We build machining centres and refit older ones, and fit about 3,000 feed-axis motors of this size a year.
We need a design for a brushless AC servo motor with a built-in absolute encoder, without brake or gearbox, that fits our present machines and drives.

1. Torque: 50 Nm at standstill and 38 Nm at 2,000 rpm, both continuous; 140 Nm in short peaks. Mechanically safe to 3,000 rpm.
2. Slow feeds must leave no marks on the work: cogging torque below 0.5 Nm.
3. Our drives have a 600 V DC link and give 26 A continuously and 80 A peak. The power plug is M40 x 1.5, size 1.5; the signal plug is M23 with 17 pins. The drive must be able to read the winding's temperature.
4. Flange to suit an IEC FF215 mounting: spigot 180 j6, four 14 mm holes on a 215 mm circle, with M12 bolts and washers put in from the motor's side. Shaft end 38 k6 x 80 mm, plain, with an M12 centre thread.
5. The shaft may lie level or point up or down. A belt pulls with 1,800 N at the middle of the shaft end; the bearings must last 15,000 hours at 2,000 rpm.
6. Coolant spray, IP65, air to 40 °C, no fan.
7. Room: 410 mm behind the mounting face, 215 mm wide and 270 mm high over everything.
8. At most 50 kg. It hangs level from a hoist with a spreader beam.
9. Position is absolute over 4,096 turns, with 2,048 periods a turn. A fitter must be able to change the encoder with the motor on the machine.
10. Works cost at most 800 euros at this volume.
11. The maker is a motor works with its own press and machine shop. There is money for one large press tool for the cores, and the machine shop has no back spot-facing tools.

**Design reasoning**

**Torque without a fan**

The torque fixes the size of the air gap. I take a 112 mm bore and a 175 mm stack. At 50 Nm the shear in the gap is 50 / (2π x 0.056² x 0.175) = 14.5 kPa, modest enough for a motor cooled only by its skin and flange. An induction rotor would add its own copper loss inside, where no air reaches it, so I use magnets.

The winding has eight poles, 36 slots and 36 coils of 22 turns. Twelve coils a phase in four parallel paths put 66 turns in series. With 4.5 mWb a pole that gives about 286 V at 2,000 rpm and 2.2 Nm/A when warm. So 50 Nm takes about 23 A, and 140 Nm takes 64 A, or about 70 A with saturation. Both suit the drive. At 3,000 rpm the induced voltage peaks at 286 x 1.5 x √2 = 607 V, so there is no useful torque up there without field weakening. The brief asks only for safety at that speed.

At standstill the copper loses about 280 W (0.18 ohm a phase when hot). At 38 Nm it loses 160 W, and I estimate 195 W more in the core. Plain cold-rolled sheet would be cheaper but would lose about 480 W by the same estimate, so both cores are M400-50A electrical steel.

**One press tool, two cores**

There is money for one core die, so the rotor sheet comes out of the stator's bore. Its outline is 105.5 mm across and leaves a ring of about 3 mm inside the 112 mm hole. Each stack has 343 sheets of 0.5 mm.

Cogging repeats every 5 degrees with 36 slots and 8 poles. Slanting the stator slots would cancel it, but then every liner and coil side has to follow the slant. I step the magnets instead: seven rows, each turned 5/7 degree from the last. Each row sits on its own packet of 49 sheets. Seven notches in the one sheet let each packet take the same straight 6 mm key in a different place, so no second die is needed.

The magnets are 168 flat tiles, 25 x 11 x 3.5 mm, glued to facets. Curved segments would fill the gap better, but flat tiles need no ground arcs, and the cost aim decides. A glass and epoxy band, about 0.5 mm thick over the tile corners, leaves 0.75 mm of running gap. At 3,000 rpm a 7.2 g tile pulls with 37 N. The 24 tiles of a row then load the band to about 12 MPa, which is little for glass tape.

**Frame and mass**

The housing and shields come to roughly 10 kg in aluminium. In grey iron they would weigh about 27 kg and take the motor to some 56 kg, over the limit. So the frame is aluminium.

The housing is an extrusion, sawn to 244 mm and bored. A cast housing would need a long core and draft that machining must then remove. The stator is 0.3 mm oversize for the 175 mm bore, and the housing goes on at 160 °C. Aluminium outgrows steel by 0.002 mm a kelvin on this diameter, so 0.1 mm is left at 100 K. I estimate that this holds 2,400 Nm against a peak of 140. The tongue on the sheets only turns the leads to their window.

The front shield carries the flange. Its corners are too thick for pressure die-casting, so both shields are poured in gravity dies in A356. The encoder cover and power hood have walls of mostly 3.5 to 4 mm and are pressure die-cast in A380.

**Bolts from behind**

The M12 bolts enter through open pockets in the shield's corners. With no back spot-facer, an 80 mm disc cutter mills each seat from the side, 10 mm behind the mounting face. The M8 screws that tie shield and housing lie on the same 215 mm circle. Their 13 mm heads pass through the 14 mm mounting holes and land on seats 60 mm in, so the corners need no second set of bores.

**Belt pull and bearings**

The pull acts 65 mm ahead of the front bearing's centre, and the bearings are 281 mm apart. The front one carries 1,800 x 346 / 281 = 2,216 N, or 2,275 N with its share of the rotor. A 6208, rated about 30.7 kN, lasts (30.7 / 2.275)³ million turns, or 20,000 hours at 2,000 rpm. The spring and, shaft down, the rotor add 503 N along the shaft, too little beside 2,216 N to shorten that; the rear bearing carries under 1 kN. The slimmer 6008 on the same shaft would last about 4,000.

The shaft is C45. Its weakest place is the 37.5 mm retaining-ring groove: 101 Nm of bending gives 19.5 MPa and 140 Nm of torque gives 13.5 MPa of shear, before the notch is counted. Tripled for it, they combine to 91 MPa, well under C45's fatigue strength of about 250.

The front bearing locates the rotor, clamped by an inner cap. The rear 6206 slides, because the warm frame outgrows the shaft by about 0.2 mm. A wave spring loads it with 380 N at 3 mm; that growth takes off about 50 N and bearing play somewhat more. The rotor weighs about 123 N, so it stays seated with the shaft pointing up.

**Leads and sealing**

Three 4 mm² leads rise through a lined window into the hood on top. Each has at least 120 mm to spare, coiled, so the hood can lie beside its seat while the contacts go in. The earth lead has its own screw and a serrated washer that cuts the paint. The temperature sensor lies in the rear end turns.

O-rings of 2 mm cord seal both shields with about 20 % squeeze. Foam seals cover and hood, copper rings seal the cap screws, and a bought gamma ring runs on the hub's face.

**Building and changing**

The stator is wound, impregnated and shrunk into the housing. The magnet packets are pressed cold on the shaft, because heat would weaken them. The front shield joins the rotor on the bench, and both enter the stator together. Rear shield, hood, encoder and cover follow.

To change the encoder, the fitter takes off the cover, the plug, two plate screws and one M5 screw. Slots in the spring plate allow the new one to be aligned.

**Check against the brief**

1. 50 Nm and 38 Nm: the current suffices; heating isn't shown. The winding's rise at 355 W in 40 °C air, without a fan, must be worked out, then tested. The 38 Nm point makes more heat than standstill and is the figure I trust least. 140 Nm: to be tested. 3,000 rpm: band met at 12 MPa against several hundred for glass tape, though its winding tension has still to be set; an overspeed run is to follow.
2. Cogging: the steps cancel its main period; to be tested.
3. Drive and plugs: met, about 23 A of 26 and 70 A of 80, with M40 and M23 connectors. The winding's sensor is a KTY 84-130; whether the drives read that type is still to be asked of the buyer.
4. Flange and shaft end: met, with spigot 180 j6, four 14 mm holes on 215 mm, and 38 k6 x 80 mm with M12.
5. Bearing life: met for fatigue, about 20,000 hours; how long the grease lasts in the warm bearings is to be tested. All shaft positions: met by the spring.
6. IP65: to be tested, above all the shaft seal with the shaft up.
7. Room: met, 370 mm behind the face, 194 mm wide over the plate screws, 244 mm high over the lug.
8. Mass: met at about 39.5 kg, to be weighed. It hangs level if the rear sling is 18 mm shorter, since the rear eye sits that much higher; the line between the eyes passes over the axis within 3 mm of the stack's middle. The rear lug is a 4 mm plate and would bend under a slanting sling, so the spreader beam is a condition.
9. Encoder: turns and periods met. Changing it on the machine is not met: every screw that holds it to the motor is reached from behind, but the encoder sits in the shaft by a 1:10 taper, which sticks, and I have provided nothing to draw it off. Before release the encoder must get a jacking thread that forces the taper loose, and the change must be tried on a mounted motor.
10. Cost: not costed, so 800 euros stays open; parts and shop hours must be priced before release. The shared die, flat tiles and extruded housing serve it.
11. Tooling: met, one core die and no back spot-facing.

The stator's grip falls by two thirds when warm. I accept that, because by my estimate what is left still holds far more than the peak torque.

design.py (build123d, millimetres) builds the pieces and their assembly, and ends with product, the parts list, where each made piece names the folder of its shop programs. Its other words: bodies: what moves as one, the first standing still; joins: how the copies of a body hold; joints: a tree, each at 0 in the pose drawn; cables: drawn only; order: each copy with the way it comes from, and how far; show: about six seconds of the product at work; yearly: how many are made in a year; spec: the ratings, loads, sizes and flows of such a product; drives: what moves each axis. Part 1 of 2:

FILE: design.py
"""Brushless AC servo motor, frame 100: 8 poles, 50 Nm at standstill, 38 Nm at 2000 rpm, multiturn encoder, no brake.

Round and eight-sided pieces share one frame: z runs along the shaft from the flange face to the rear,
y points up, and the rating plate is on the -x side.
"""

import math
from functools import cache

from build123d import *


# ---- Body
SQUARE, CORNER = 192, 21
HALF = SQUARE / 2
Z_HOUSING, Z_REAR, Z_BACK, Z_END = 71, 315, 357, 370
STOCK = 1  # on the turned faces of the castings
DRAFT, CORE_DRAFT = 1, 1.5
SKIN = 3  # closes a cored hole until it is drilled
LEAD = 0.8  # lead-in chamfers
SEAM = 0.6  # chamfer on the housing's ends, which marks both joints
PITCH = {2.5: 0.45, 3: 0.5, 4: 0.7, 5: 0.8, 6: 1, 8: 1.25, 12: 1.75}
CLEAR = {2.5: 2.9, 3: 3.4, 4: 4.5, 5: 5.5, 8: 9}

# ---- Flange IEC 60072 FF215, spigot 180 j6
FLANGE_PCD, FLANGE_HOLE, SPIGOT_D, SPIGOT_H = 215, 14, 180, 4
DISH_D, Z_DISH, WEB, FLANGE_EDGE = 171, 9, 5, 1
FACE_D, CORNER_BEVEL = 235, 4  # the flange's corners are bevelled on the lathe
PLATEAU_D, Z_PLATEAU, EJECTOR_D = 106, 7, 10
NOSE_D, Z_NOSE = 78, 5
SEAL_RECESS_D, Z_SEAL_FACE = 64, 7  # depth
SEAL_D, Z_SEAL, SEAL_T, SEAL_FIT = 62, 1.5, 0.8, 0.07
Z_BAND, BAND_STEP, SIDE_STEP = 66, 1, 1.8  # the slides of the die end at this band
POCKET_FLOOR, POCKET_FROM, POCKET_TO, POCKET_R = 95, 12, 58, 4
Z_FRONT_SEAT = 60
BOLT_SEAT_D, Z_BOLT_SEAT = 26, 10  # square seats behind the flange for M12 bolts with washers ISO 7089, to DIN 974
SEAT_CUTTER_D, SEAT_CUTTER_W = 80, 6  # a disc cutter mills them from the side, in place of a back spot-facer
EYE_X, Z_EYE, EYE_BOSS_D, EYE_DEPTH, EYE_TURN = 39, 16, 20, 15, 5
CAP_PCD = 89
WASHER_D, WASHER_T = 9, 1  # sealing rings DIN 7603, sunk under the bearing cap's screws

# ---- Joints between the shields and the housing
PILOT_D, PILOT_H, PILOT_PLAY, ROOM_D = 182, 8, 0.08, 171
MOUTH_SPREAD = 0.12  # the stator's shrink fit widens the housing's front mouth, which is bored so much smaller
O_RING_D, CORD, GROOVE_D, GROOVE_W, GROOVE_AT = 178, 2, 178.8, 2.7, 3.5
VOID_FROM, VOID_WALL, VOID_R, VOID_RIB = 47, 5, 94, 18
TIE_DEPTH, Z_REAR_SEAT, TIE_SINK = 20, 348, 15
RIB, RIBS = 5, 8

# ---- Bearings 6208 (locating) and 6206 (sliding): bore, outside, width
FRONT_BEARING, Z_FRONT_BEARING = (40, 80, 18), 16
REAR_BEARING, Z_REAR_BEARING = (30, 62, 16), 298
Z_SHOULDER = Z_FRONT_BEARING + FRONT_BEARING[2]
HUB_WALL, RELIEF_D, Z_RELIEF, SHAFT_WAY = 6, 68, 12, 41
CAP_D, CAP_BORE, CAP_T, CAP_NOSE = 102, 49, 7, 2
Z_CAP = Z_SHOULDER + CAP_NOSE
Z_HUB = Z_CAP - 0.3  # the cap stays clear of the hub, so that its screws squeeze the outer ring
CAP_STOP_D, Z_CAP_STOP = 52, Z_CAP + CAP_T + 1  # until it is screwed, the cap rests on this shoulder of the shaft, within its screws' reach
GUIDE_D, GUIDE_L, GUIDE_HOLE, GUIDE_DEPTH, GUIDE_ANGLE = 4, 16, 4.2, 11, 90  # a dowel in the cap lines its threads up with the shield's holes
GUIDE_SEAT = GUIDE_D - 0.02  # the dowel's hole is open toward the rotor, so it is reamed for a press fit
SEAT_PLAY = 0.02  # H6
SPRING_ROOM, SPRING_T, SPRING_IN, SPRING_OUT, WAVES = 3, 0.8, 53, 61.4, 4
Z_SPRING = Z_REAR_BEARING + REAR_BEARING[2]
Z_REAR_HUB, REAR_WAY = Z_REAR_BEARING - 2, 40
CLIP_D, CLIP_T, CLIP_W = 37.5, 1.75, 1.85  # DIN 471, 40 x 1.75

# ---- Stator
STATOR_D, BORE_D, STACK, Z_STACK = 175, 112, 175, 84
CORE_STEEL, SHEET = "electrical steel M400-50A", 0.5  # of both stacks
SHEET_BOND = 0.01  # coat and glue between two sheets; each stack is gauged to its height, by a sheet more or less
SHEETS = round(STACK / (SHEET + SHEET_BOND))
SHEET_PITCH = STACK / SHEETS
Z_STACK_END = Z_STACK + STACK
SHRINK_FIT = 0.3  # the housing goes on at 160 C; warming takes 0.002 a kelvin off the fit, so 0.1 is left at 100 K
TONGUE_W, TONGUE_R, TONGUE_ANGLE = 8, 89, 225  # brings the leads under their window; the shrink fit carries the torque
TONGUE_PLAY = 1  # all round, in a groove that stays as extruded
STOP_D, STOP_SCREW, STOP_GAP = 173, 6, 0.5  # a shoulder in front of the stack, a screw behind it
Z_STOP = Z_STACK_END + STOP_GAP + STOP_SCREW / 2
SLOTS, SPAN, TOOTH, SLOT_MOUTH, SLOT_R = 36, 4, 5, 3, 3.9
R_TIP, R_NECK, R_WEDGE, R_LAYER = 57, 58, 58.9, 68.5
SLOT_ANGLE = 360 / SLOTS
R_ROUND = (SLOT_R + TOOTH / 2) / math.sin(math.radians(SLOT_ANGLE / 2))  # to the centre of a slot's round floor
R_SLOT = R_ROUND + SLOT_R
LINER_T, CUFF, LAYER_GAP, SEPARATOR_T = 0.3, 3, 0.8, 0.35
WEDGE_T, WEDGE_LAP = 0.35, 5  # the wedge's legs lie inside the liner, so the way from copper to iron is as long as their lap
SEPARATOR_LEG, SEPARATOR_R = 3.5, 0.5
R_LAP, R_UPPER, R_LOWER = R_NECK + WEDGE_LAP, R_LAYER - LAYER_GAP / 2, R_LAYER + LAYER_GAP / 2
COIL_STRAIGHT, COIL_ARM, KNUCKLE = 5, 19, 8
OVERHANG = COIL_STRAIGHT + COIL_ARM + KNUCKLE
PHASE_OF_COIL = "UUWVVUWWV"  # repeats with each pair of poles; the coils that stand alone are connected backward
RING_R, RING_D = {"U": 74, "V": 68.5, "W": 63}, 4.5
Z_RING = Z_STACK_END + OVERHANG + 3.5
LEAD_COIL, R_LEAD = {"U": 10, "W": 11, "V": 12}, 81
Z_LEAD = Z_STACK_END + OVERHANG - KNUCKLE / 2
TAPE_W, TAPE_T = 10, 0.6
SENSOR, SENSOR_R, SENSOR_ANGLE = (5, 4, 14), 72, 65  # wide, thick, long; between a coil of V and one of W

# ---- Rotor
POLES, ACROSS, TILE_ANGLE, TILE_R = 8, 3, 12.5, 51
TILE_W, TILE_T, TILE_L, BOND = 11, 3.5, 25, 0.05
FACET = TILE_R - BOND
ROWS = STACK // TILE_L
STAGGER = 360 / math.lcm(SLOTS, POLES) / ROWS  # from row to row; together the rows span one period of the cogging, and cancel it
BAND_D, CORE_SEAT, CORE_FIT = 110.5, 50, 0.06
WINDOW_FROM, WINDOW_TO, WINDOW_W, WINDOW_CORNER = 30, 49, 20, 2.5
KEY_W, KEY_L, KEYWAY_H, NOTCH_H, NOTCH_PLAY = 6, 160, 3.5, 2.8, 0.06  # square key, depths to DIN 6885
Z_KEY = Z_STACK + STACK / 2
BALANCE_D, BALANCE_T, BALANCE_RIM, BALANCE_WEB, BALANCE_EDGE, BALANCE_FIT = 108, 10, 6, 7, 0.5, 0.09

# ---- Shaft: end 38 k6 x 80 to IEC 60072, centre hole DIN 332 DS M12
END_FIT = 0.01  # k6
END_D, END_L = 38 + END_FIT, 80
CENTRE_THREAD, CENTRE_MOUTH, CENTRE_BORE, CENTRE_DEPTH = 28, 18, 13, 9.5
ABUT_D, COLLAR_D, COLLAR_L, NECK_D, REAR_ABUT_D, TAIL_D = 48, 56, 8, 42, 36, 28
Z_COLLAR = Z_STACK - BALANCE_WEB
Z_SEAT_END, Z_TAIL = Z_STACK_END + BALANCE_WEB + 1, 323
BEARING_FIT = 0.01  # k5
TAPER_D, TAPER, TAPER_L, TAIL_THREAD = 9.25, 0.1, 13, 24  # encoder seat 1:10 with M5

# ---- Rear shield, encoder and cover
WELL_D, Z_WELL = 114, 322
ENCODER_D, Z_ENCODER, ENCODER_L, ENCODER_PCD, Z_ENCODER_SEAT = 56, 326, 38, 42, 352
ENCODER_SHAFT_D, Z_DISC, Z_BOARD, PAD_D, PAD_H = 15, 342, 346, 7, 1
PLUG, Z_PLUG, PLUG_IN = (11, 5, 12), 353, 4  # wide, thick, long; it passes through the signal connector's hole
HARNESS_ANGLE, HARNESS_W, HARNESS_FROM, HARNESS_TO, Z_HARNESS = 62, 14, 49, 66, 340
STAY_T, STAY_HUB, STAY_BORE, STAY_FRAME, STAY_CORNER = 0.5, 38, 20, (66, 67), 12  # the encoder's spring plate
STAY_LEAF, STAY_SLIT, STAY_ROOT = 2.5, 1.5, 5
STAY_W, STAY_PCD, STAY_L, STAY_SLOT, STAY_BOSS, STAY_BOSS_D = 16, 96, 106, 6, 4, 9
Z_STAY = Z_ENCODER - STAY_T
COVER_W, COVER_H, COVER_CORNER, COVER_WALL, COVER_DRAFT = 164, 154, 18, 3.5, 3
COVER_SCREWS = [(sx * 74, sy * 47) for sx in (1, -1) for sy in (1, -1)]
SINK_D, SINK_H, BOSS_D, M4_DEPTH = 8, 4.5, 15, 9
GASKET_T, GASKET_GAP, GASKET_W, SPACER_D = 2, 1.3, 6, 6.5  # foam, squeezed until cast spacers meet metal
SENSOR_PLUG, SENSOR_PLUG_R = (7, 6, 18), 47  # wide, thick, long

# ---- Hood and connectors
HOOD_SQUARE, HOOD_PITCH, Z_HOOD, FOOT_T = 84, 72, 221, 8
HOOD_R, HOOD_AXIS, HOOD_WALL, HOOD_FRONT, HOOD_BLEND = 24.5, 24, 3.5, 9, 1.5
HOOD_BORE, POWER_FIT, LOCK_D, LOCK_L = 36, 0.06, 3, 8  # the receptacle is pressed into this H7 bore and pinned from below
Y_HOOD = HALF + GASKET_GAP
Y_POWER, Z_HOOD_MID = Y_HOOD + HOOD_AXIS, Z_HOOD + HOOD_SQUARE / 2
HOOD_SCREWS = [(sx * HOOD_PITCH / 2, sz * HOOD_PITCH / 2) for sx in (1, -1) for sz in (1, -1)]
LEAD_WINDOW, Z_WINDOW, WINDOW_R, GROMMET_T = (38, 28), 284, 7, 1.5
EARTH_X, Z_EARTH, EARTH_DEPTH, TERMINAL_T, TERMINAL_L, BITE_T = -13, 242, 6.5, 0.8, 13, 0.5
POWER_D, POWER_L, POWER_BORE, PIN_TIP, PIN_TAIL = 40, 20, 35, -14, 22  # M40 x 1.5, size 1.5
POWER_RING_D, POWER_CORD, POWER_GROOVE = 37, 1.5, 1.15
NECK_RING_D, NECK_CORD = 37, 2  # keeps the plug's nut from shaking loose
POWER_PINS = {"V": (7, 0), "PE": (0, 7), "U": (-7, 0), "W": (0, -7)}
SPARE_R, SPARE_RISE, SPARE_FROM = 15, 4.5, 20  # the leads' spare length is coiled in the hood: radius, rise a quarter turn, start behind the contacts
BRAKE_PINS = [(6.5, 9.5), (-6.5, 9.5)]
SIGNAL_X, Z_SIGNAL, SIGNAL_SQUARE, SIGNAL_PITCH, SIGNAL_FOOT, SIGNAL_HOLE = 44, 336, 26, 20, 3, 13
SIGNAL_AXIS, SIGNAL_H, SIGNAL_D, SIGNAL_REACH = 21, 33.5, 23, 31  # M23 x 1
SIGNAL_SCREWS = [(sx * SIGNAL_PITCH / 2, sz * SIGNAL_PITCH / 2) for sx in (1, -1) for sz in (1, -1)]
SIGNAL_SEAT, Y_SIGNAL, SIGNAL_NECK, SIGNAL_COLLAR = SIGNAL_SQUARE + 4, HALF - 1.8, 15, 7.5
ELBOW_D, WAIST_W, WAIST_H = 22, 14, 20  # across flats; elbow and waist stay clear of the four screws' heads
M3_DEPTH, SIGNAL_DEPTH = 7, 30
RECESS_D, RECESS_H, SIGNAL_GASKET_T = 22, 0.8, 1

# ---- Lug and rating plate
LUG_AT, LUG_T, LUG_L, LUG_FOOT_R, LUG_EYE_R, LUG_HOLE, LUG_LEAN, LUG_DEPTH = (-39, 84), 4, 47.5, 11.5, 16.5, 20, 8, 14
PLATE_L, PLATE_W, PLATE_T, PLATE_PITCH, PLATE_Y, Z_PLATE, PLATE_DEPTH = 74, 26, 0.5, 64, 41.5, 111, 6

MIN_Z = (Align.CENTER, Align.CENTER, Align.MIN)
MAX_Z = (Align.CENTER, Align.CENTER, Align.MAX)


def tan(degrees):
    return math.tan(math.radians(degrees))


def polar(r, degrees):
    return r * math.cos(math.radians(degrees)), r * math.sin(math.radians(degrees))


def on_diagonals(pcd):
    return [polar(pcd / 2, 45 + 90 * k) for k in range(4)]


def level(z):
    return Plane.XY.offset(z)


def on_top(x, z, y=HALF):
    """A place on the top face, with its own z pointing up and its own y toward the flange."""
    return Plane(origin=(x, y, z), x_dir=(1, 0, 0), z_dir=(0, 1, 0))


def on_side(z, x=-HALF):
    """A place on the rating plate's centre line, with its own z pointing outward."""
    return Plane(origin=(x, PLATE_Y, z), x_dir=(0, 0, 1), z_dir=(-1, 0, 0))


def facing_front(x, y, z):
    return Location((x, y, z), (180, 0, 0))


def half_section(points, round_at=(), radius=0):
    """A closed (r, z) outline to revolve about z, rounded at the points numbered in round_at."""
    with BuildSketch(Plane.XZ) as section:
        Polygon(*points, align=None)
        if round_at:
            fillet([section.vertices().sort_by_distance(points[k])[0] for k in round_at], radius)
    return section.sketch


def ring_section(inside, outside, z0, z1):
    return half_section([(inside / 2, z0), (outside / 2, z0), (outside / 2, z1), (inside / 2, z1)])


def drill_depth(d, depth):
    """How deep the tap drill's full diameter goes under a thread of that depth."""
    return depth + round(1.6 * PITCH[d] + 0.05, 1)


def tap_drill(d):
    return {2.5: 2.05, 8: 6.8, 12: 10.2}.get(d, d - PITCH[d])


@cache
def tapped_hole(d, depth, point=140):
    """A blind thread from z = 0 downward, with the tap drill's hole under it."""
    r, floor = tap_drill(d) / 2, drill_depth(d, depth)
    with BuildPart() as hole:
        revolve(half_section([(0, 0), (d / 2, 0), (d / 2, -depth), (r, -depth), (r, -floor), (0, -floor - r / tan(point / 2))]), Axis.Z)
    return hole.part


@cache
def core_pin(d, depth):
    """A cored hole from z = 0 downward."""
    with BuildPart() as pin:
        Cone(d / 2 - depth * tan(CORE_DRAFT), d / 2, depth, align=MAX_Z)
    return pin.part


def octagon(width, height, corner):
    with BuildSketch() as outline:
        Rectangle(width, height)
        chamfer(outline.vertices(), corner)
    return outline.sketch


@cache
def corner_voids():
    """The eight hollows beside the tie screws."""
    with BuildSketch() as voids:
        add(octagon(SQUARE - 2 * VOID_WALL, SQUARE - 2 * VOID_WALL, CORNER - 2 * VOID_WALL * tan(22.5) / math.sqrt(2)))
        Circle(VOID_R, mode=Mode.SUBTRACT)
        for turn in (0, 90):
            Rectangle(2 * VOID_FROM, SQUARE, rotation=turn, mode=Mode.SUBTRACT)
            Rectangle(VOID_RIB, 2 * SQUARE, rotation=turn + 45, mode=Mode.SUBTRACT)
        fillet(voids.vertices(), 2.5)
    return voids.sketch


def pilot_outline(z, way):
    """(r, z) along a shield's pilot, from its end to the joint face at z; way is the side it stands on."""
    r, end = (PILOT_D - PILOT_PLAY) / 2, z + way * PILOT_H
    return [(r - LEAD, end), (r, end - way * LEAD), (r, z)]


def rim_cut(outline, way):
    """What is turned off the end of a spigot, round it and from the face that it stands on."""
    (_, end), (_, foot), inside = outline[0], outline[-1], ROOM_D / 2 - 2
    return half_section([(inside, end), *outline, (SQUARE, foot), (SQUARE, end + way * STOCK), (inside, end + way * STOCK)])


def groove_cut(z, way):
    return ring_section(GROOVE_D, SQUARE, z + way * GROOVE_AT - GROOVE_W / 2, z + way * GROOVE_AT + GROOVE_W / 2)


def ribs(r0, r1, z, amount):
    with BuildPart() as star:
        with BuildSketch(level(z)):
            with PolarLocations((r0 + r1) / 2, RIBS):
                Rectangle(r1 - r0, RIB)
        extrude(amount=amount, taper=CORE_DRAFT)
    return star.part


# ======================================================================== Front shield

R_FRONT_SEAT, R_REAR_SEAT = (FRONT_BEARING[1] + SEAT_PLAY) / 2, (REAR_BEARING[1] + SEAT_PLAY) / 2
FRONT_BORE = [(R_FRONT_SEAT + LEAD, Z_HUB), (R_FRONT_SEAT, Z_HUB - LEAD), (R_FRONT_SEAT, Z_FRONT_BEARING),
              (RELIEF_D / 2, Z_FRONT_BEARING), (RELIEF_D / 2, Z_RELIEF), (SHAFT_WAY / 2, Z_RELIEF), (SHAFT_WAY / 2, Z_SEAL_FACE)]
FLANGE_OUTLINE = [(SPIGOT_D / 2 - LEAD, -SPIGOT_H), (SPIGOT_D / 2, LEAD - SPIGOT_H), (SPIGOT_D / 2, 0)]
HUB_REACH, SPOT_D = CAP_PCD / 2 + 8, WASHER_D + 0.5
CORNER_OUTLINE = [(FACE_D / 2, 0), (FACE_D / 2 + CORNER_BEVEL, CORNER_BEVEL)]
SEAT_CUTTER_PCD, GUIDE_AT = FLANGE_PCD - BOLT_SEAT_D + SEAT_CUTTER_D, polar(CAP_PCD / 2, GUIDE_ANGLE)


def corner_pocket():
    """The way to one mounting bolt, square to the x axis."""
    lean = 40 * tan(2)
    with BuildPart() as pocket:
        corners = [(POCKET_FLOOR, POCKET_FROM), (POCKET_FLOOR + 40, POCKET_FROM - lean), (POCKET_FLOOR + 40, POCKET_TO + lean), (POCKET_FLOOR, POCKET_TO)]
        extrude(half_section(corners, (0, 3), POCKET_R), amount=60, both=True)
    return pocket.part


def shield_section(z, inset=0.0):
    """The front shield's sides lean away from the ridge where the two slides of its die meet."""
    ridge, side, top, flat = HALF - inset, HALF - SIDE_STEP - inset, HALF - BAND_STEP - inset, HALF - BAND_STEP - CORNER - inset * tan(22.5)
    right = [(flat, -top), (side, side - top - flat), (ridge - 0.25, -0.7), (ridge, 0), (ridge - 0.25, 0.7), (side, flat + top - side), (flat, top)]
    with BuildSketch(level(z)) as section:
        Polygon(*right, *[(-x, -y) for x, y in right], align=None)
    return section.sketch


@cache
def front_shield_casting():
    side, front, rear, floor = HALF - BAND_STEP, -SPIGOT_H - STOCK, Z_HOUSING + PILOT_H + STOCK, Z_DISH + WEB
    seat, hub, slope = FRONT_BEARING[1] / 2 - STOCK, FRONT_BEARING[1] / 2 + HUB_WALL, tan(CORE_DRAFT)
    with BuildPart() as shield:
        loft([shield_section(-STOCK, FLANGE_EDGE + STOCK), shield_section(FLANGE_EDGE), shield_section(Z_BAND)], ruled=True)
        with BuildSketch(level(Z_BAND)):
            add(octagon(SQUARE, SQUARE, CORNER))
        extrude(amount=Z_HOUSING + STOCK - Z_BAND, taper=CORE_DRAFT)
        with PolarLocations(0, 4, 45):
            add(corner_pocket(), mode=Mode.SUBTRACT)
        with Locations(on_top(EYE_X, Z_EYE, side)):
            Cone(EYE_BOSS_D / 2 + 0.5, EYE_BOSS_D / 2, 14, align=MAX_Z)
        # spigot and pilot
        revolve(half_section([(0, front), (SPIGOT_D / 2 + STOCK, front), (SPIGOT_D / 2 + STOCK + 0.2, 0), (0, 0)]), Axis.Z)
        revolve(half_section([(0, Z_HOUSING), (PILOT_D / 2 + STOCK + 0.3, Z_HOUSING), (PILOT_D / 2 + STOCK, rear), (0, rear)]), Axis.Z)
        # dish with the plateau and the nose for the shaft seal
        dish = [(0, front), (DISH_D / 2, front), (DISH_D / 2 - 1, Z_DISH), (PLATEAU_D / 2 + 1.5, Z_DISH), (PLATEAU_D / 2 - 0.5, Z_PLATEAU),
                (NOSE_D / 2 + 0.3, Z_PLATEAU), (NOSE_D / 2, Z_NOSE - STOCK), (SEAL_RECESS_D / 2 - STOCK, Z_NOSE - STOCK),
                (SEAL_RECESS_D / 2 - STOCK - 0.2, Z_SEAL_FACE - STOCK), (0, Z_SEAL_FACE - STOCK)]
        revolve(half_section(dish, (2, 3, 4), 2.5), Axis.Z, mode=Mode.SUBTRACT)
        with Locations(*[facing_front(*polar((NOSE_D + PLATEAU_D) / 4 - 0.7, 90 * k), Z_PLATEAU) for k in range(4)]):
            add(core_pin(EJECTOR_D, 0.3), mode=Mode.SUBTRACT)
        # room for the end turns, round the bearing hub
        room = [(0, rear), (ROOM_D / 2, rear), (ROOM_D / 2 - (rear - floor) * slope, floor), (hub + 0.7, floor), (hub, Z_HUB + STOCK),
                (seat + 0.3, Z_HUB + STOCK), (seat - 0.3, Z_FRONT_BEARING + STOCK), (RELIEF_D / 2 - STOCK, Z_FRONT_BEARING + STOCK),
                (RELIEF_D / 2 - STOCK - 0.3, Z_RELIEF + STOCK), (SHAFT_WAY / 2 - STOCK, Z_RELIEF + STOCK),
                (SHAFT_WAY / 2 - STOCK - 0.3, Z_SEAL_FACE - STOCK + SKIN), (0, Z_SEAL_FACE - STOCK + SKIN)]
        revolve(half_section(room, (2, 3), 3), Axis.Z, mode=Mode.SUBTRACT)
        add(ribs(hub - 2, ROOM_D / 2 + 1, floor - 1, 17))
        with BuildSketch(level(floor - 1)):
            with Locations(*on_diagonals(CAP_PCD + 3), polar(CAP_PCD / 2 + 1.5, GUIDE_ANGLE)):
                Circle(5.8)
        extrude(amount=Z_HUB + STOCK - floor + 1, taper=CORE_DRAFT)
        with Locations(*[facing_front(x, y, -STOCK) for x, y in on_diagonals(FLANGE_PCD)]):
            add(core_pin(FLANGE_HOLE - 2 * STOCK, POCKET_FROM - SKIN), mode=Mode.SUBTRACT)
    return shield.part


def make_front_shield():
    with BuildPart() as shield:
        add(front_shield_casting())
        revolve(rim_cut(pilot_outline(Z_HOUSING, 1), 1), Axis.Z, mode=Mode.SUBTRACT)
        revolve(groove_cut(Z_HOUSING, 1), Axis.Z, mode=Mode.SUBTRACT)
        revolve(half_section([(0, Z_HUB + STOCK), (HUB_REACH, Z_HUB + STOCK), (HUB_REACH, Z_HUB), *FRONT_BORE, (0, Z_SEAL_FACE)]), Axis.Z, mode=Mode.SUBTRACT)
        revolve(rim_cut(FLANGE_OUTLINE, -1), Axis.Z, mode=Mode.SUBTRACT)
        revolve(half_section([*CORNER_OUTLINE, (FACE_D / 2 + CORNER_BEVEL, 0)]), Axis.Z, mode=Mode.SUBTRACT)
        revolve(half_section([(0, 0), (NOSE_D / 2 + 2, 0), (NOSE_D / 2 + 2, Z_NOSE), (SEAL_RECESS_D / 2, Z_NOSE), (SEAL_RECESS_D / 2, Z_SEAL_FACE), (0, Z_SEAL_FACE)]),
                Axis.Z, mode=Mode.SUBTRACT)
        # each mounting hole goes on across its pocket and spot-faces the tie screw's seat
        with Locations(*on_diagonals(FLANGE_PCD)):
            Cylinder(FLANGE_HOLE / 2, Z_FRONT_SEAT, align=MIN_Z, mode=Mode.SUBTRACT)
            Cylinder(CLEAR[8] / 2, Z_HOUSING, align=MIN_Z, mode=Mode.SUBTRACT)
        with Locations(*[(x, y, Z_BOLT_SEAT) for x, y in on_diagonals(SEAT_CUTTER_PCD)]):
            Cylinder(SEAT_CUTTER_D / 2, SEAT_CUTTER_W, align=MIN_Z, mode=Mode.SUBTRACT)
        with Locations((*GUIDE_AT, Z_HUB)):
            CounterSinkHole(GUIDE_HOLE / 2, GUIDE_HOLE / 2 + LEAD, GUIDE_DEPTH, 90)
        with Locations(*on_diagonals(CAP_PCD)):
            Cylinder(CLEAR[5] / 2, Z_HUB, align=MIN_Z, mode=Mode.SUBTRACT)
            Cylinder(SPOT_D / 2, Z_PLATEAU + WASHER_T, align=MIN_Z, mode=Mode.SUBTRACT)
        with Locations(on_top(EYE_X, Z_EYE, HALF - BAND_STEP)):
            add(tapped_hole(8, EYE_DEPTH), mode=Mode.SUBTRACT)
    return shield.part


# ======================================================================== Housing

def mouth_outline(z, way, d=PILOT_D):
    """(r, z) of the counterbore that takes a shield's pilot; way points into the housing."""
    return [(PILOT_D / 2 + 0.5, z), (d / 2, z + way * 1.4), (d / 2, z + way * (PILOT_H + 0.5))]


HOUSING_FRONT_BORE = [*mouth_outline(Z_HOUSING, 1, PILOT_D - MOUTH_SPREAD), (STOP_D / 2, Z_HOUSING + PILOT_H + 0.5), (STOP_D / 2, Z_STACK)]
HOUSING_REAR_BORE = [*mouth_outline(Z_REAR, -1), (STATOR_D / 2 + LEAD, Z_REAR - PILOT_H - 0.5), (STATOR_D / 2, Z_REAR - PILOT_H - 0.5 - LEAD),
                     (STATOR_D / 2, Z_STACK), (STOP_D / 2, Z_STACK)]
PLATE_SCREWS = [Z_PLATE - PLATE_PITCH / 2, Z_PLATE + PLATE_PITCH / 2]


def tongue(play=0.0):
    with BuildSketch() as key:
        with PolarLocations(TONGUE_R + play, 1, TONGUE_ANGLE):
            RectangleRounded(6, TONGUE_W + 2 * play, 0.6, align=(Align.MAX, Align.CENTER))
    return key.sketch


def housing_outline():
    with BuildSketch() as outline:
        add(octagon(SQUARE, SQUARE, CORNER))
        fillet(outline.vertices(), 1.5)
    return outline.sketch


@cache
def housing_section():
    with BuildSketch() as section:
        add(housing_outline())
        Circle(STOP_D / 2 - 1, mode=Mode.SUBTRACT)
        add(corner_voids(), mode=Mode.SUBTRACT)
        add(tongue(TONGUE_PLAY), mode=Mode.SUBTRACT)
    return section.sketch


def make_housing():
    with BuildPart() as housing:
        with BuildSketch(level(Z_HOUSING)):
            add(housing_section())
        extrude(amount=Z_REAR - Z_HOUSING)
        chamfer([edge for end in housing.faces().filter_by(Plane.XY) for edge in end.outer_wire().edges()], SEAM)
        revolve(half_section([(0, Z_HOUSING), *HOUSING_FRONT_BORE[:-1], *HOUSING_REAR_BORE[::-1], (0, Z_REAR)]), Axis.Z, mode=Mode.SUBTRACT)
        with Locations(*[place for x, y in on_diagonals(FLANGE_PCD) for place in (facing_front(x, y, Z_HOUSING), Pos(x, y, Z_REAR))]):
            add(tapped_hole(8, TIE_DEPTH), mode=Mode.SUBTRACT)
        with BuildSketch(on_top(0, Z_WINDOW)):
            RectangleRounded(*LEAD_WINDOW, WINDOW_R)
        extrude(amount=-20, mode=Mode.SUBTRACT)
        with Locations(*[on_top(x, Z_HOOD_MID + z) for x, z in HOOD_SCREWS]):
            add(tapped_hole(4, M4_DEPTH), mode=Mode.SUBTRACT)
        with Locations(on_top(0, Z_STOP)):
            Cylinder(STOP_SCREW / 2, HALF - STOP_D / 2, align=MAX_Z, mode=Mode.SUBTRACT)
        with Locations(on_top(EARTH_X, Z_EARTH)):
            add(tapped_hole(4, EARTH_DEPTH), mode=Mode.SUBTRACT)
        with Locations(*[on_side(z) for z in PLATE_SCREWS]):
            add(tapped_hole(2.5, PLATE_DEPTH, 118), mode=Mode.SUBTRACT)
    return housing.part


# ======================================================================== Rear shield

Z_SPRING_SEAT = Z_SPRING + SPRING_ROOM
REAR_BORE = [(R_REAR_SEAT + LEAD, Z_REAR_HUB), (R_REAR_SEAT, Z_REAR_HUB + LEAD), (R_REAR_SEAT, Z_SPRING_SEAT),
             (REAR_WAY / 2, Z_SPRING_SEAT), (REAR_WAY / 2, Z_WELL)]
STAY_SCREWS = [(STAY_PCD / 2, 0), (-STAY_PCD / 2, 0)]


@cache
def rear_shield_casting():
    nose, front, joint, plate, back = Z_REAR_HUB - STOCK, Z_REAR - PILOT_H - STOCK, Z_REAR - STOCK, Z_BACK - WEB, Z_BACK + STOCK
    seat, hub, well, slope = REAR_BEARING[1] / 2 - STOCK, REAR_BEARING[1] / 2 + HUB_WALL, WELL_D / 2, tan(CORE_DRAFT)
    with BuildPart() as shield:
        with BuildSketch(level(joint)):
            add(octagon(SQUARE, SQUARE, CORNER))
        extrude(amount=back - joint, taper=DRAFT)
        fillet(shield.edges().filter_by_position(Axis.Z, Z_REAR, back), 2.5)
        revolve(half_section([(0, front), (PILOT_D / 2 + STOCK, front), (PILOT_D / 2 + STOCK + 0.3, joint), (0, joint)]), Axis.Z)
        revolve(half_section([(0, nose), (hub, nose), (hub + (front - nose) * slope, front), (0, front)]), Axis.Z)
        # ring-shaped room for the leads, bearing bore and the encoder's well
        room = [(ROOM_D / 2, front), (ROOM_D / 2 - (plate - front) * slope, plate), (well + WEB, plate), (well + WEB - 1, Z_WELL - WEB),
                (hub + (Z_WELL - WEB - nose) * slope, Z_WELL - WEB), (hub + (front - nose) * slope, front)]
        revolve(half_section(room, (1, 2, 3, 4), 3), Axis.Z, mode=Mode.SUBTRACT)
        bore = [(0, nose), (seat + 0.3, nose), (seat - 0.3, Z_SPRING_SEAT - STOCK), (REAR_WAY / 2 - STOCK, Z_SPRING_SEAT - STOCK),
                (REAR_WAY / 2 - STOCK - 0.3, Z_WELL - SKIN), (0, Z_WELL - SKIN)]
        revolve(half_section(bore), Axis.Z, mode=Mode.SUBTRACT)
        revolve(half_section([(0, Z_WELL), (well - 1, Z_WELL), (well, back), (0, back)], (1,), 2), Axis.Z, mode=Mode.SUBTRACT)
        add(ribs(well + 1, ROOM_D / 2 + 1, plate + 1, -24))
        # posts for the spring plate, with room for their threads under the well's floor
        for z, height in ((Z_WELL - WEB + 1, -STAY_BOSS), (Z_WELL, Z_STAY - Z_WELL)):
            with BuildSketch(level(z)):
                with Locations(*STAY_SCREWS):
                    Circle(STAY_BOSS_D / 2)
            extrude(amount=height, taper=3)
        # the corner under the signal connector stays full
        for void in corner_voids().faces():
            if not 0 < void.center().X < void.center().Y:
                extrude(void.moved(Pos(0, 0, joint)), amount=plate - joint, dir=(0, 0, 1), taper=CORE_DRAFT, mode=Mode.SUBTRACT)
        with Locations(*[(x, y, back) for x, y in on_diagonals(FLANGE_PCD)]):
            add(core_pin(TIE_SINK, back - Z_REAR_SEAT), mode=Mode.SUBTRACT)
    return shield.part


def make_rear_shield():
    with BuildPart() as shield:
        add(rear_shield_casting())
        revolve(rim_cut(pilot_outline(Z_REAR, -1), -1), Axis.Z, mode=Mode.SUBTRACT)
        revolve(groove_cut(Z_REAR, -1), Axis.Z, mode=Mode.SUBTRACT)
        revolve(half_section([(0, Z_REAR_HUB - STOCK), (HUB_REACH, Z_REAR_HUB - STOCK), (HUB_REACH, Z_REAR_HUB), *REAR_BORE, (0, Z_WELL)]), Axis.Z, mode=Mode.SUBTRACT)
        split(bisect_by=level(Z_BACK), keep=Keep.BOTTOM)
        with Locations(*[(x, y, Z_BACK) for x, y in on_diagonals(FLANGE_PCD)]):
            Hole(CLEAR[8] / 2, Z_BACK - Z_REAR)
        with Locations((*LUG_AT, Z_BACK)):
            add(tapped_hole(8, LUG_DEPTH), mode=Mode.SUBTRACT)
        with Locations(*[(x, y, Z_BACK) for x, y in COVER_SCREWS]):
            add(tapped_hole(4, M4_DEPTH), mode=Mode.SUBTRACT)
        with Locations(*[(x, y, Z_STAY) for x, y in STAY_SCREWS]):
            add(tapped_hole(3, M3_DEPTH, 118), mode=Mode.SUBTRACT)
        with BuildSketch(level(Z_HARNESS)):
            with PolarLocations((HARNESS_FROM + HARNESS_TO) / 2, 1, HARNESS_ANGLE):
                SlotCenterToCenter(HARNESS_TO - HARNESS_FROM, HARNESS_W)
        extrude(amount=Z_BACK - Z_HARNESS, mode=Mode.SUBTRACT)
        # flat seat for the signal connector
        with BuildSketch(on_top(SIGNAL_X, Z_SIGNAL, Y_SIGNAL)):
            RectangleRounded(SIGNAL_SEAT, SIGNAL_SEAT, 5)
        extrude(amount=HALF - Y_SIGNAL, mode=Mode.SUBTRACT)
        with Locations(on_top(SIGNAL_X, Z_SIGNAL, Y_SIGNAL)):
            Cylinder(SIGNAL_HOLE / 2, SIGNAL_DEPTH, align=MAX_Z, mode=Mode.SUBTRACT)
            Cylinder(RECESS_D / 2, RECESS_H, align=MAX_Z, mode=Mode.SUBTRACT)
        with Locations(*[on_top(SIGNAL_X + x, Z_SIGNAL + z, Y_SIGNAL) for x, z in SIGNAL_SCREWS]):
            add(tapped_hole(3, M3_DEPTH), mode=Mode.SUBTRACT)
    return shield.part


# ======================================================================== Cover, hood and their gaskets

def cover_outline(inset=0.0):
    """The cover's rim, with a scallop for the lifting lug."""
    with BuildSketch() as outline:
        add(octagon(COVER_W - 2 * inset, COVER_H - 2 * inset, COVER_CORNER - math.sqrt(2) * inset * tan(22.5)))
        with Locations(LUG_AT):
            Circle(LUG_FOOT_R + 2 + inset, mode=Mode.SUBTRACT)
        fillet(outline.vertices(), 3)
    return outline.sketch


COVER_DEPTH = Z_END - Z_BACK - GASKET_GAP


def make_encoder_cover():
    with BuildPart() as cover:
        extrude(cover_outline(), amount=COVER_DEPTH, taper=COVER_DRAFT)
        fillet(cover.edges().group_by(Axis.Z)[-1], 1.5)
        extrude(cover_outline(COVER_WALL + 0.5), amount=COVER_DEPTH - COVER_WALL, taper=COVER_DRAFT, mode=Mode.SUBTRACT)
        fillet(cover.faces().filter_by(Plane.XY).sort_by(Axis.Z)[1].edges(), 1)
        with Locations(*COVER_SCREWS):
            Cone(BOSS_D / 2 - 1, BOSS_D / 2 - 0.5, COVER_DEPTH - COVER_WALL + 1, align=MIN_Z)
            add(spacer())
        with Locations(*[(x, y, COVER_DEPTH) for x, y in COVER_SCREWS]):
            add(sunk_hole(COVER_DEPTH), mode=Mode.SUBTRACT)
    return cover.part


@cache
def spacer():
    """Stands under a screw and passes through the gasket."""
    with BuildPart() as collar:
        Cone(SPACER_D / 2, SPACER_D / 2 + GASKET_GAP * tan(5), GASKET_GAP, align=MAX_Z)
    return collar.part


@cache
def sunk_hole(depth):
    """A cored hole for a sunk M4 screw, from z = 0 down through a wall of that depth and its spacer."""
    r, slope = CLEAR[4] / 2, tan(3)
    with BuildPart() as hole:
        revolve(half_section([(0, 0), (SINK_D / 2, 0), (SINK_D / 2 - SINK_H * slope, -SINK_H), (r + (depth - SINK_H) * slope, -SINK_H), (r, -depth),
                              (r + GASKET_GAP * slope, -depth - GASKET_GAP), (0, -depth - GASKET_GAP)]), Axis.Z)
    return hole.part


def make_cover_gasket():
    with BuildPart() as gasket:
        with BuildSketch():
            add(cover_outline())
            add(cover_outline(GASKET_W), mode=Mode.SUBTRACT)
            with Locations(*COVER_SCREWS):
                Circle(BOSS_D / 2 - 0.5)
                Circle(SPACER_D / 2 + 0.5, mode=Mode.SUBTRACT)
        extrude(amount=GASKET_T)
    return gasket.part


def arch_half(radius, height):
    """Half the hood's width at a height; its sides lean 2 degrees."""
    x, z = polar(radius, 2)
    return x + (HOOD_AXIS + z - height) * tan(2)


def arch(y, radius, foot):
    """The hood's round-topped section at y, from z = foot upward."""
    (x, z), wide = polar(radius, 2), arch_half(radius, foot)
    with BuildSketch(Plane.XZ.offset(-y)) as section:
        with BuildLine():
            Polyline((-x, HOOD_AXIS + z), (-wide, foot), (wide, foot), (x, HOOD_AXIS + z))
            ThreePointArc((x, HOOD_AXIS + z), (0, HOOD_AXIS + radius), (-x, HOOD_AXIS + z))
        make_face()
    return section.sketch


def arched_block(radius, y0, y1, lean):
    """An arch from y0 to y1 whose two ends lean inward."""
    top = HOOD_AXIS + radius + 1
    with BuildPart() as block:
        extrude(arch(y0, radius, 0), amount=y1 - y0, dir=(0, 1, 0))
        with BuildSketch(Plane.YZ):
            Polygon((y0, 0), (y1, 0), (y1 - top * tan(lean), top), (y0 + top * tan(lean), top), align=None)
        extrude(amount=HOOD_SQUARE, both=True, mode=Mode.INTERSECT)
        fillet(block.edges().filter_by(lambda e: e.center().Z > 1 and abs(e.tangent_at(0.5).Y) < 0.5), 1.5)
    return block.part


# The hood stands on z = 0, its receptacle toward +y.
HOOD_FACE, HOOD_SEAT, MOUTH_CORE, MOUTH_DEPTH = HOOD_SQUARE / 2 - 1, POWER_D + 3, HOOD_BORE - 2, HOOD_FRONT - 1
SPIGOT_L, MOUTH_LEAD = HOOD_FRONT - 1, 0.4
LOCK_AT = HOOD_FACE - SPIGOT_L / 2
HOOD_MOUTH = Plane(origin=(0, HOOD_FACE, HOOD_AXIS), x_dir=(1, 0, 0), z_dir=(0, 1, 0))


@cache
def hood_casting():
    end = HOOD_SQUARE / 2
    with BuildPart() as hood:
        with BuildSketch():
            RectangleRounded(HOOD_SQUARE, HOOD_SQUARE, 2)
        extrude(amount=FOOT_T, taper=DRAFT)
        fillet(hood.edges().group_by(Axis.Z)[-1], 0.8)
        add(arched_block(HOOD_R, -end, end, DRAFT))
        blend = [(0, FOOT_T - 1), (HOOD_R + 4, FOOT_T - 1), (HOOD_R + 4, FOOT_T), *[(arch_half(HOOD_R, z), z) for z in (FOOT_T, FOOT_T + 4)], (0, FOOT_T + 4)]
        for turn in (0, 180):
            extrude(Rot(0, 0, turn) * half_section(blend, (3,), HOOD_BLEND), amount=end - 2, both=True)
        add(arched_block(HOOD_R - HOOD_WALL, HOOD_WALL - end, end - HOOD_FRONT, CORE_DRAFT), mode=Mode.SUBTRACT)
        # the foot is cored out between its screws
        with BuildSketch():
            with GridLocations(HOOD_PITCH - 4, 0, 2, 1):
                SlotOverall(HOOD_PITCH - 16, 7, rotation=90)
        extrude(amount=FOOT_T - HOOD_WALL, taper=4, mode=Mode.SUBTRACT)
        with Locations(*HOOD_SCREWS):
            add(spacer())
        with Locations(*[(x, y, FOOT_T) for x, y in HOOD_SCREWS]):
            add(sunk_hole(FOOT_T), mode=Mode.SUBTRACT)
        with Locations(HOOD_MOUTH.offset(1)):
            add(core_pin(MOUTH_CORE, MOUTH_DEPTH), mode=Mode.SUBTRACT)
    return hood.part


def make_power_hood():
    with BuildPart() as hood:
        add(hood_casting())
        with Locations(HOOD_MOUTH):
            Cylinder(HOOD_SEAT / 2, 2, align=MIN_Z, mode=Mode.SUBTRACT)
            CounterSinkHole(HOOD_BORE / 2, HOOD_BORE / 2 + MOUTH_LEAD, HOOD_FRONT + 2, 90)
        with Locations((0, LOCK_AT)):
            Cylinder(LOCK_D / 2, LOCK_L, align=MIN_Z, mode=Mode.SUBTRACT)
    return hood.part


def make_hood_gasket():
    with BuildPart() as gasket:
        with BuildSketch():
            RectangleRounded(HOOD_SQUARE, HOOD_SQUARE, 2)
            with Locations((0, (HOOD_WALL - HOOD_FRONT) / 2)):
                RectangleRounded(2 * (HOOD_R - HOOD_WALL + 1), HOOD_SQUARE - HOOD_WALL - HOOD_FRONT, 3, mode=Mode.SUBTRACT)
            notch = HOOD_SQUARE - HOOD_PITCH + SPACER_D + 1
            with GridLocations(HOOD_SQUARE, HOOD_SQUARE, 2, 2):
                RectangleRounded(notch, notch, SPACER_D / 2, mode=Mode.SUBTRACT)
        extrude(amount=GASKET_T)
    return gasket.part


def make_signal_gasket():
    with BuildPart() as gasket:
        with BuildSketch():
            Circle(RECESS_D / 2 - 0.5)
            Circle(SIGNAL_HOLE / 2 + 1, mode=Mode.SUBTRACT)
        extrude(amount=SIGNAL_GASKET_T)
    return gasket.part


# ======================================================================== Stator

def slot_half(x, inset=0.0):
    """Half the width of a slot between parallel teeth, x from the axis."""
    return x * tan(SLOT_ANGLE / 2) - (TOOTH / 2 + inset) / math.cos(math.radians(SLOT_ANGLE / 2))


def both_sides(points):
    return [(x, -y) for x, y in points] + points[::-1]


def slot_room(mouth, inset=0.0):
    """A slot's outline from the points of its mouth, along both flanks and round its floor."""
    dx, dy = polar(SLOT_R - inset, 90 + SLOT_ANGLE / 2)
    with BuildSketch() as room:
        with BuildLine():
            Polyline((R_ROUND + dx, dy), *both_sides(mouth[::-1])[::-1], (R_ROUND + dx, -dy))
            ThreePointArc((R_ROUND + dx, -dy), (R_SLOT - inset, 0), (R_ROUND + dx, dy))
        make_face()
    return room.sketch


SLOT_NECK = [(BORE_D / 2 - 1, SLOT_MOUTH / 2), (R_TIP, SLOT_MOUTH / 2), (R_NECK, slot_half(R_NECK))]


def make_stator_lamination():
    with BuildPart() as lamination:
        with BuildSketch():
            Circle((STATOR_D + SHRINK_FIT) / 2)
            add(tongue())
            Circle(BORE_D / 2, mode=Mode.SUBTRACT)
            with PolarLocations(0, SLOTS):
                add(slot_room(SLOT_NECK), mode=Mode.SUBTRACT)
        extrude(amount=SHEET)
    return lamination.part


def make_slot_liner():
    """Its lips stop under the teeth's tips."""
    with BuildPart() as liner:
        with BuildSketch():
            add(slot_room([(R_NECK, slot_half(R_NECK))]))
            add(slot_room([(R_TIP, slot_half(R_TIP, LINER_T))], LINER_T), mode=Mode.SUBTRACT)
        extrude(amount=STACK + 2 * CUFF)
    return liner.part


def dome_radius(inset):
    """Of a circle about R_WEDGE that stays so far from both flanks."""
    return slot_half(R_WEDGE, inset) * math.cos(math.radians(SLOT_ANGLE / 2))


def dome(inset, end):
    dx, dy = polar(dome_radius(inset), 90 + SLOT_ANGLE / 2)
    with BuildSketch() as room:
        with BuildLine():
            Polyline(*both_sides([(R_WEDGE + dx, dy), (end, slot_half(end, inset))]))
            ThreePointArc((R_WEDGE + dx, dy), (R_WEDGE - dome_radius(inset), 0), (R_WEDGE + dx, -dy))
        make_face()
    return room.sketch


def make_slot_wedge():
    """A folded strip that caps the upper coil, inside the liner, and bears on the teeth's tips."""
    with BuildPart() as wedge:
        with BuildSketch():
            add(dome(LINER_T, R_LAP))
            add(dome(LINER_T + WEDGE_T, R_LAP + 1), mode=Mode.SUBTRACT)
        extrude(amount=STACK + 2 * CUFF)
    return wedge.part


def trough(floor, inset, end, radius):
    with BuildSketch() as room:
        Polygon(*both_sides([(x, slot_half(x, inset)) for x in (floor, end)]), align=None)
        fillet(room.vertices().group_by(Axis.X)[0], radius)
    return room.sketch


def make_slot_separator():
    """A folded strip that caps the lower coil, and reaches under the end turns' phase separators."""
    t, end = SEPARATOR_T, R_LOWER + SEPARATOR_LEG
    with BuildPart() as separator:
        with BuildSketch():
            add(trough(R_LOWER - t, LINER_T, end, SEPARATOR_R + t))
            add(trough(R_LOWER, LINER_T + t, end + 1, SEPARATOR_R), mode=Mode.SUBTRACT)
        extrude(amount=STACK + 2 * COIL_STRAIGHT)
    return separator.part


R_COIL = R_SLOT - LINER_T

@cache
def coil():
    """One diamond coil of 22 turns: the upper layer of one slot and the lower layer of the slot SPAN further on."""
    swing, z0, z1 = SPAN * SLOT_ANGLE / 2, Z_STACK - COIL_STRAIGHT, Z_STACK_END + COIL_STRAIGHT
    stations = [(z0 - COIL_ARM, 0), (z0 - COIL_ARM / 2, swing / 2), (z0, swing), (z1, swing), (z1 + COIL_ARM / 2, swing / 2), (z1 + COIL_ARM, 0)]
    upper = both_sides([(x, slot_half(x, LINER_T + cap)) for x, cap in ((R_WEDGE, WEDGE_T), (R_LAP, WEDGE_T), (R_UPPER, 0))])
    floor = [(R_ROUND + dx, dy) for dx, dy in (polar(SLOT_R - LINER_T, a) for a in (90 + SLOT_ANGLE / 2, 55, 15))]
    capped = [(x, slot_half(x, LINER_T + SEPARATOR_T)) for x in (R_LOWER + SEPARATOR_R, R_LOWER + SEPARATOR_LEG)]
    lower = both_sides([(R_LOWER, capped[0][1] - SEPARATOR_R), *capped, *floor])
    with BuildPart() as turns:
        for outline, way in ((upper, -1), (lower, 1)):
            for z, angle in stations:
                with BuildSketch(level(z)):
                    Polygon(*outline, rotation=way * angle, align=None)
            loft(ruled=True)
        for z, way in ((z0 - COIL_ARM, -1), (z1 + COIL_ARM, 1)):
            knuckle = [(R_WEDGE - 0.3, z), (R_COIL, z), (R_COIL, z + way * KNUCKLE), (R_WEDGE - 0.3, z + way * KNUCKLE)]
            extrude(half_section(knuckle, (2, 3), 5), amount=slot_half(R_COIL, LINER_T) + 0.3, both=True)
    return turns.part


def coil_angle(k):
    return (k - 2) * SLOT_ANGLE


# The sensor lies along the slant of the rear end turns, its own x pointing outward.
Z_TAPES = [Z_STACK - COIL_STRAIGHT - COIL_ARM / 2, Z_STACK_END + COIL_STRAIGHT + COIL_ARM / 2]
SENSOR_PLACE = Plane(origin=(*polar(SENSOR_R, SENSOR_ANGLE), Z_TAPES[1]), x_dir=(*polar(1, SENSOR_ANGLE), 0),
                     z_dir=(*polar(SENSOR_R * math.radians(SPAN * SLOT_ANGLE / 2), SENSOR_ANGLE - 90), COIL_ARM))


def make_winding(phase):
    """The twelve coils of one phase, with the crimp for its lead."""
    # four paths of three coils run from the crimp to the star point; their sleeved links are drawn as one ring
    angles = [coil_angle(k) for k in range(SLOTS) if PHASE_OF_COIL[k % len(PHASE_OF_COIL)] == phase]
    with BuildPart() as winding:
        with Locations(*[Rot(0, 0, a) for a in angles]):
            add(coil())
        with Locations(*[(*polar(RING_R[phase], a), Z_RING) for a in angles]):
            Cylinder(1.5, 7, align=MAX_Z)
        with BuildSketch(Plane.XZ):
            with Locations((RING_R[phase], Z_RING)):
                RegularPolygon(RING_D / 2, 8, major_radius=False, rotation=22.5)
        revolve(axis=Axis.Z)
        way = polar(1, coil_angle(LEAD_COIL[phase]))
        with Locations(Plane(origin=(*polar(R_LEAD, coil_angle(LEAD_COIL[phase])), Z_LEAD), z_dir=(*way, 0))):
            Cylinder(2.5, 8, align=MAX_Z)
        # the wires give way to the temperature sensor
        with Locations(SENSOR_PLACE * Pos(-SENSOR[0] / 2, 0)):
            Box(2 * SENSOR[0], SENSOR[1], SENSOR[2] + 1, align=(Align.MIN, Align.CENTER, Align.CENTER), mode=Mode.SUBTRACT)
    return winding.part


def make_winding_u():
    return make_winding("U")


def make_winding_v():
    return make_winding("V")


def make_winding_w():
    return make_winding("W")


R_TAPE = R_COIL + 0.05


def make_phase_separator():
    """Lies between the two layers of the end turns, where coils of different phases cross."""
    width = COIL_STRAIGHT + COIL_ARM - CUFF - 1
    with BuildPart() as separator:
        revolve(ring_section(2 * (R_LAYER - SEPARATOR_T), 2 * R_LAYER, -width / 2, width / 2), Axis.Z)
    return separator.part


def make_lacing_tape():
    with BuildPart() as tape:
        revolve(ring_section(2 * R_TAPE, 2 * (R_TAPE + TAPE_T), -TAPE_W / 2, TAPE_W / 2), Axis.Z)
    return tape.part


def make_temperature_sensor():
    with BuildPart() as sensor:
        with BuildSketch():
            RectangleRounded(*SENSOR[:2], 0.8)
        extrude(amount=SENSOR[2] / 2, both=True)
    return sensor.part


# ======================================================================== Rotor

TILE_ANGLES = [360 / POLES * p + TILE_ANGLE * (k - (ACROSS - 1) / 2) for p in range(POLES) for k in range(ACROSS)]


def turned(point, degrees):
    return polar(math.hypot(*point), degrees + math.degrees(math.atan2(point[1], point[0])))


def row_turn(row):
    """How far a row of tiles is turned, with the packet of sheets under it."""
    return (row - (ROWS - 1) / 2) * STAGGER + 180 / POLES


def packet_turn(row):
    """Each packet also goes on one pole further round, by the next notch."""
    return row_turn(row) + row * 360 / POLES


def rotor_outline(out=0.0):
    """Three facets for the tiles of each pole, and a low rib between the poles."""
    r, flank, last = FACET + out, FACET * tan(TILE_ANGLE / 2) - out, TILE_ANGLE * (ACROSS - 1) / 2
    ridges = [turned((r, r * tan(TILE_ANGLE / 2)), TILE_ANGLE * k - last) for k in range(ACROSS - 1)]
    pole = [turned((r + 1.5, -flank), -last), turned((r, -flank), -last), *ridges, turned((r, flank), last), turned((r + 1.5, flank), last)]
    return [turned(p, 360 / POLES * k) for k in range(POLES) for p in pole]


WINDOW_OUTLINE = [(WINDOW_FROM, -WINDOW_W / 2), (WINDOW_TO, 0), (WINDOW_FROM, WINDOW_W / 2)]


def make_rotor_lamination():
    with BuildSketch() as window:
        Polygon(*WINDOW_OUTLINE, align=None)
        fillet(window.vertices(), WINDOW_CORNER)
    with BuildPart() as lamination:
        with BuildSketch():
            Polygon(*rotor_outline(), align=None)
            Circle((CORE_SEAT - CORE_FIT) / 2, mode=Mode.SUBTRACT)
            # a notch for each packet, between the windows; the gap in their row marks the first
            with Locations(*[Rot(0, 0, -packet_turn(row)) * Pos(0, CORE_SEAT / 2) for row in range(ROWS)]):
                RectangleRounded(KEY_W + NOTCH_PLAY, 2 * NOTCH_H, 0.25, mode=Mode.SUBTRACT)
            with PolarLocations(0, POLES):
                add(window.sketch, mode=Mode.SUBTRACT)
        extrude(amount=SHEET)
    return lamination.part


def make_magnet_adhesive():
    """The bond line between a packet's sheets and its tiles."""
    with BuildPart() as film:
        with BuildSketch():
            Polygon(*rotor_outline(BOND), align=None)
            Polygon(*rotor_outline(), align=None, mode=Mode.SUBTRACT)
        extrude(amount=TILE_L)
    return film.part


def make_magnet():
    with BuildPart() as magnet:
        Box(TILE_T, TILE_W, TILE_L, align=(Align.MIN, Align.CENTER, Align.MIN))
    return magnet.part


def make_rotor_band():
    corners = [turned((TILE_R + TILE_T, side * TILE_W / 2), a) for a in TILE_ANGLES for side in (-1, 1)]
    with BuildPart() as band:
        Cylinder(BAND_D / 2, STACK, align=MIN_Z)
        for row in range(ROWS):
            with BuildSketch(level(row * TILE_L)):
                Polygon(*corners, rotation=row_turn(row), align=None)
            extrude(amount=TILE_L, mode=Mode.SUBTRACT)
    return band.part


def make_rotor_key():
    """Stands on z = 0, along y."""
    with BuildPart() as key:
        with BuildSketch():
            SlotOverall(KEY_L, KEY_W, rotation=90)
        extrude(amount=KEY_W)
        chamfer(key.edges().filter_by(Plane.XY), 0.3)
    return key.part


BALANCE_BORE = CORE_SEAT - BALANCE_FIT
BALANCE_RECESS = [(BALANCE_D / 2 - BALANCE_RIM, BALANCE_T), (BALANCE_D / 2 - BALANCE_RIM, BALANCE_WEB)]


def make_balance_ring():
    """Clamps the core; its rim holds the balancing putty."""
    bore, rim = BALANCE_BORE / 2, BALANCE_D / 2
    with BuildPart() as ring:
        revolve(half_section([(bore, 0), (rim, 0), (rim, BALANCE_T), *BALANCE_RECESS, (bore, BALANCE_WEB)]), Axis.Z)
        circles = ring.edges().filter_by(GeomType.CIRCLE).group_by(SortBy.RADIUS)
        chamfer(circles[0] + circles[-1], BALANCE_EDGE)
    return ring.part


FRONT_SEAT, REAR_SEAT = FRONT_BEARING[0] + BEARING_FIT, REAR_BEARING[0] + BEARING_FIT
SHAFT_FRONT = [(END_D / 2 - 1, -END_L), (END_D / 2, 1 - END_L), (END_D / 2, 0), (FRONT_SEAT / 2 - 0.3, 0), (FRONT_SEAT / 2, 0.3), (FRONT_SEAT / 2, Z_SHOULDER),
               (ABUT_D / 2, Z_SHOULDER), (ABUT_D / 2, Z_CAP_STOP), (CAP_STOP_D / 2, Z_CAP_STOP), (CAP_STOP_D / 2, Z_COLLAR - COLLAR_L - 2),
               (COLLAR_D / 2, Z_COLLAR - COLLAR_L), (COLLAR_D / 2, Z_COLLAR)]
SHAFT_REAR = [(TAIL_D / 2 - 0.5, Z_TAIL), (TAIL_D / 2, Z_TAIL - 0.5), (TAIL_D / 2, Z_SPRING + 2), (REAR_SEAT / 2, Z_SPRING), (REAR_SEAT / 2, Z_REAR_BEARING),
              (REAR_ABUT_D / 2, Z_REAR_BEARING), (REAR_ABUT_D / 2, Z_REAR_BEARING - 6), (NECK_D / 2, Z_REAR_BEARING - 9), (NECK_D / 2, Z_SEAT_END + 1),
              (CORE_SEAT / 2 - 1, Z_SEAT_END + 1), (CORE_SEAT / 2, Z_SEAT_END - 1), (CORE_SEAT / 2, Z_COLLAR), (COLLAR_D / 2, Z_COLLAR)]
TAPER_SEAT = [(TAPER_D / 2, Z_TAIL), (TAPER_D / 2 - TAPER * TAPER_L / 2, Z_TAIL - TAPER_L)]


def make_shaft():
    cone = (CENTRE_MOUTH - CENTRE_BORE) / 2 / tan(30)
    with BuildPart() as shaft:
        revolve(half_section([(0, -END_L), *SHAFT_FRONT[:-1], *SHAFT_REAR[::-1], (0, Z_TAIL)]), Axis.Z)
        revolve(ring_section(CLIP_D, COLLAR_D, Z_FRONT_BEARING - CLIP_W, Z_FRONT_BEARING), Axis.Z, mode=Mode.SUBTRACT)
        with Locations(facing_front(0, 0, -END_L)):
            add(tapped_hole(12, CENTRE_THREAD), mode=Mode.SUBTRACT)
        revolve(half_section([(0, -END_L), (CENTRE_MOUTH / 2, -END_L), (CENTRE_BORE / 2, cone - END_L), (CENTRE_BORE / 2, CENTRE_DEPTH - END_L),
                              (0, CENTRE_DEPTH + CENTRE_BORE / 2 * tan(20) - END_L)]), Axis.Z, mode=Mode.SUBTRACT)
        with Locations((0, 0, Z_TAIL)):
            add(tapped_hole(5, TAIL_THREAD), mode=Mode.SUBTRACT)
        revolve(half_section([(0, Z_TAIL), *TAPER_SEAT, (0, Z_TAIL - TAPER_L)]), Axis.Z, mode=Mode.SUBTRACT)
        with BuildSketch(on_top(0, Z_KEY, CORE_SEAT / 2 - KEYWAY_H)):
            SlotOverall(KEY_L, KEY_W, rotation=90)
        extrude(amount=KEYWAY_H, mode=Mode.SUBTRACT)
    return shaft.part


CAP_NOSE_D = FRONT_BEARING[1] - 0.1
CAP_INSIDE = [(RELIEF_D / 2 + 1, Z_SHOULDER), (RELIEF_D / 2 + 1, Z_CAP), (CAP_BORE / 2, Z_CAP), (CAP_BORE / 2, Z_CAP + CAP_T)]
CAP_OUTSIDE = [(CAP_NOSE_D / 2 - 0.5, Z_SHOULDER), (CAP_NOSE_D / 2, Z_SHOULDER + 0.5), (CAP_NOSE_D / 2, Z_CAP), (CAP_D / 2 - 0.5, Z_CAP), (CAP_D / 2, Z_CAP + 0.5),
               (CAP_D / 2, Z_CAP + CAP_T)]


def make_bearing_cap():
    with BuildPart() as cap:
        revolve(half_section([*CAP_OUTSIDE, *CAP_INSIDE[::-1]]), Axis.Z)
        with Locations(*[(x, y, Z_CAP) for x, y in on_diagonals(CAP_PCD)]):
            Cylinder(5 / 2, CAP_T, align=MIN_Z, mode=Mode.SUBTRACT)
        with Locations((*GUIDE_AT, Z_CAP)):
            Cylinder(GUIDE_SEAT / 2, CAP_T, align=MIN_Z, mode=Mode.SUBTRACT)
    return cap.part
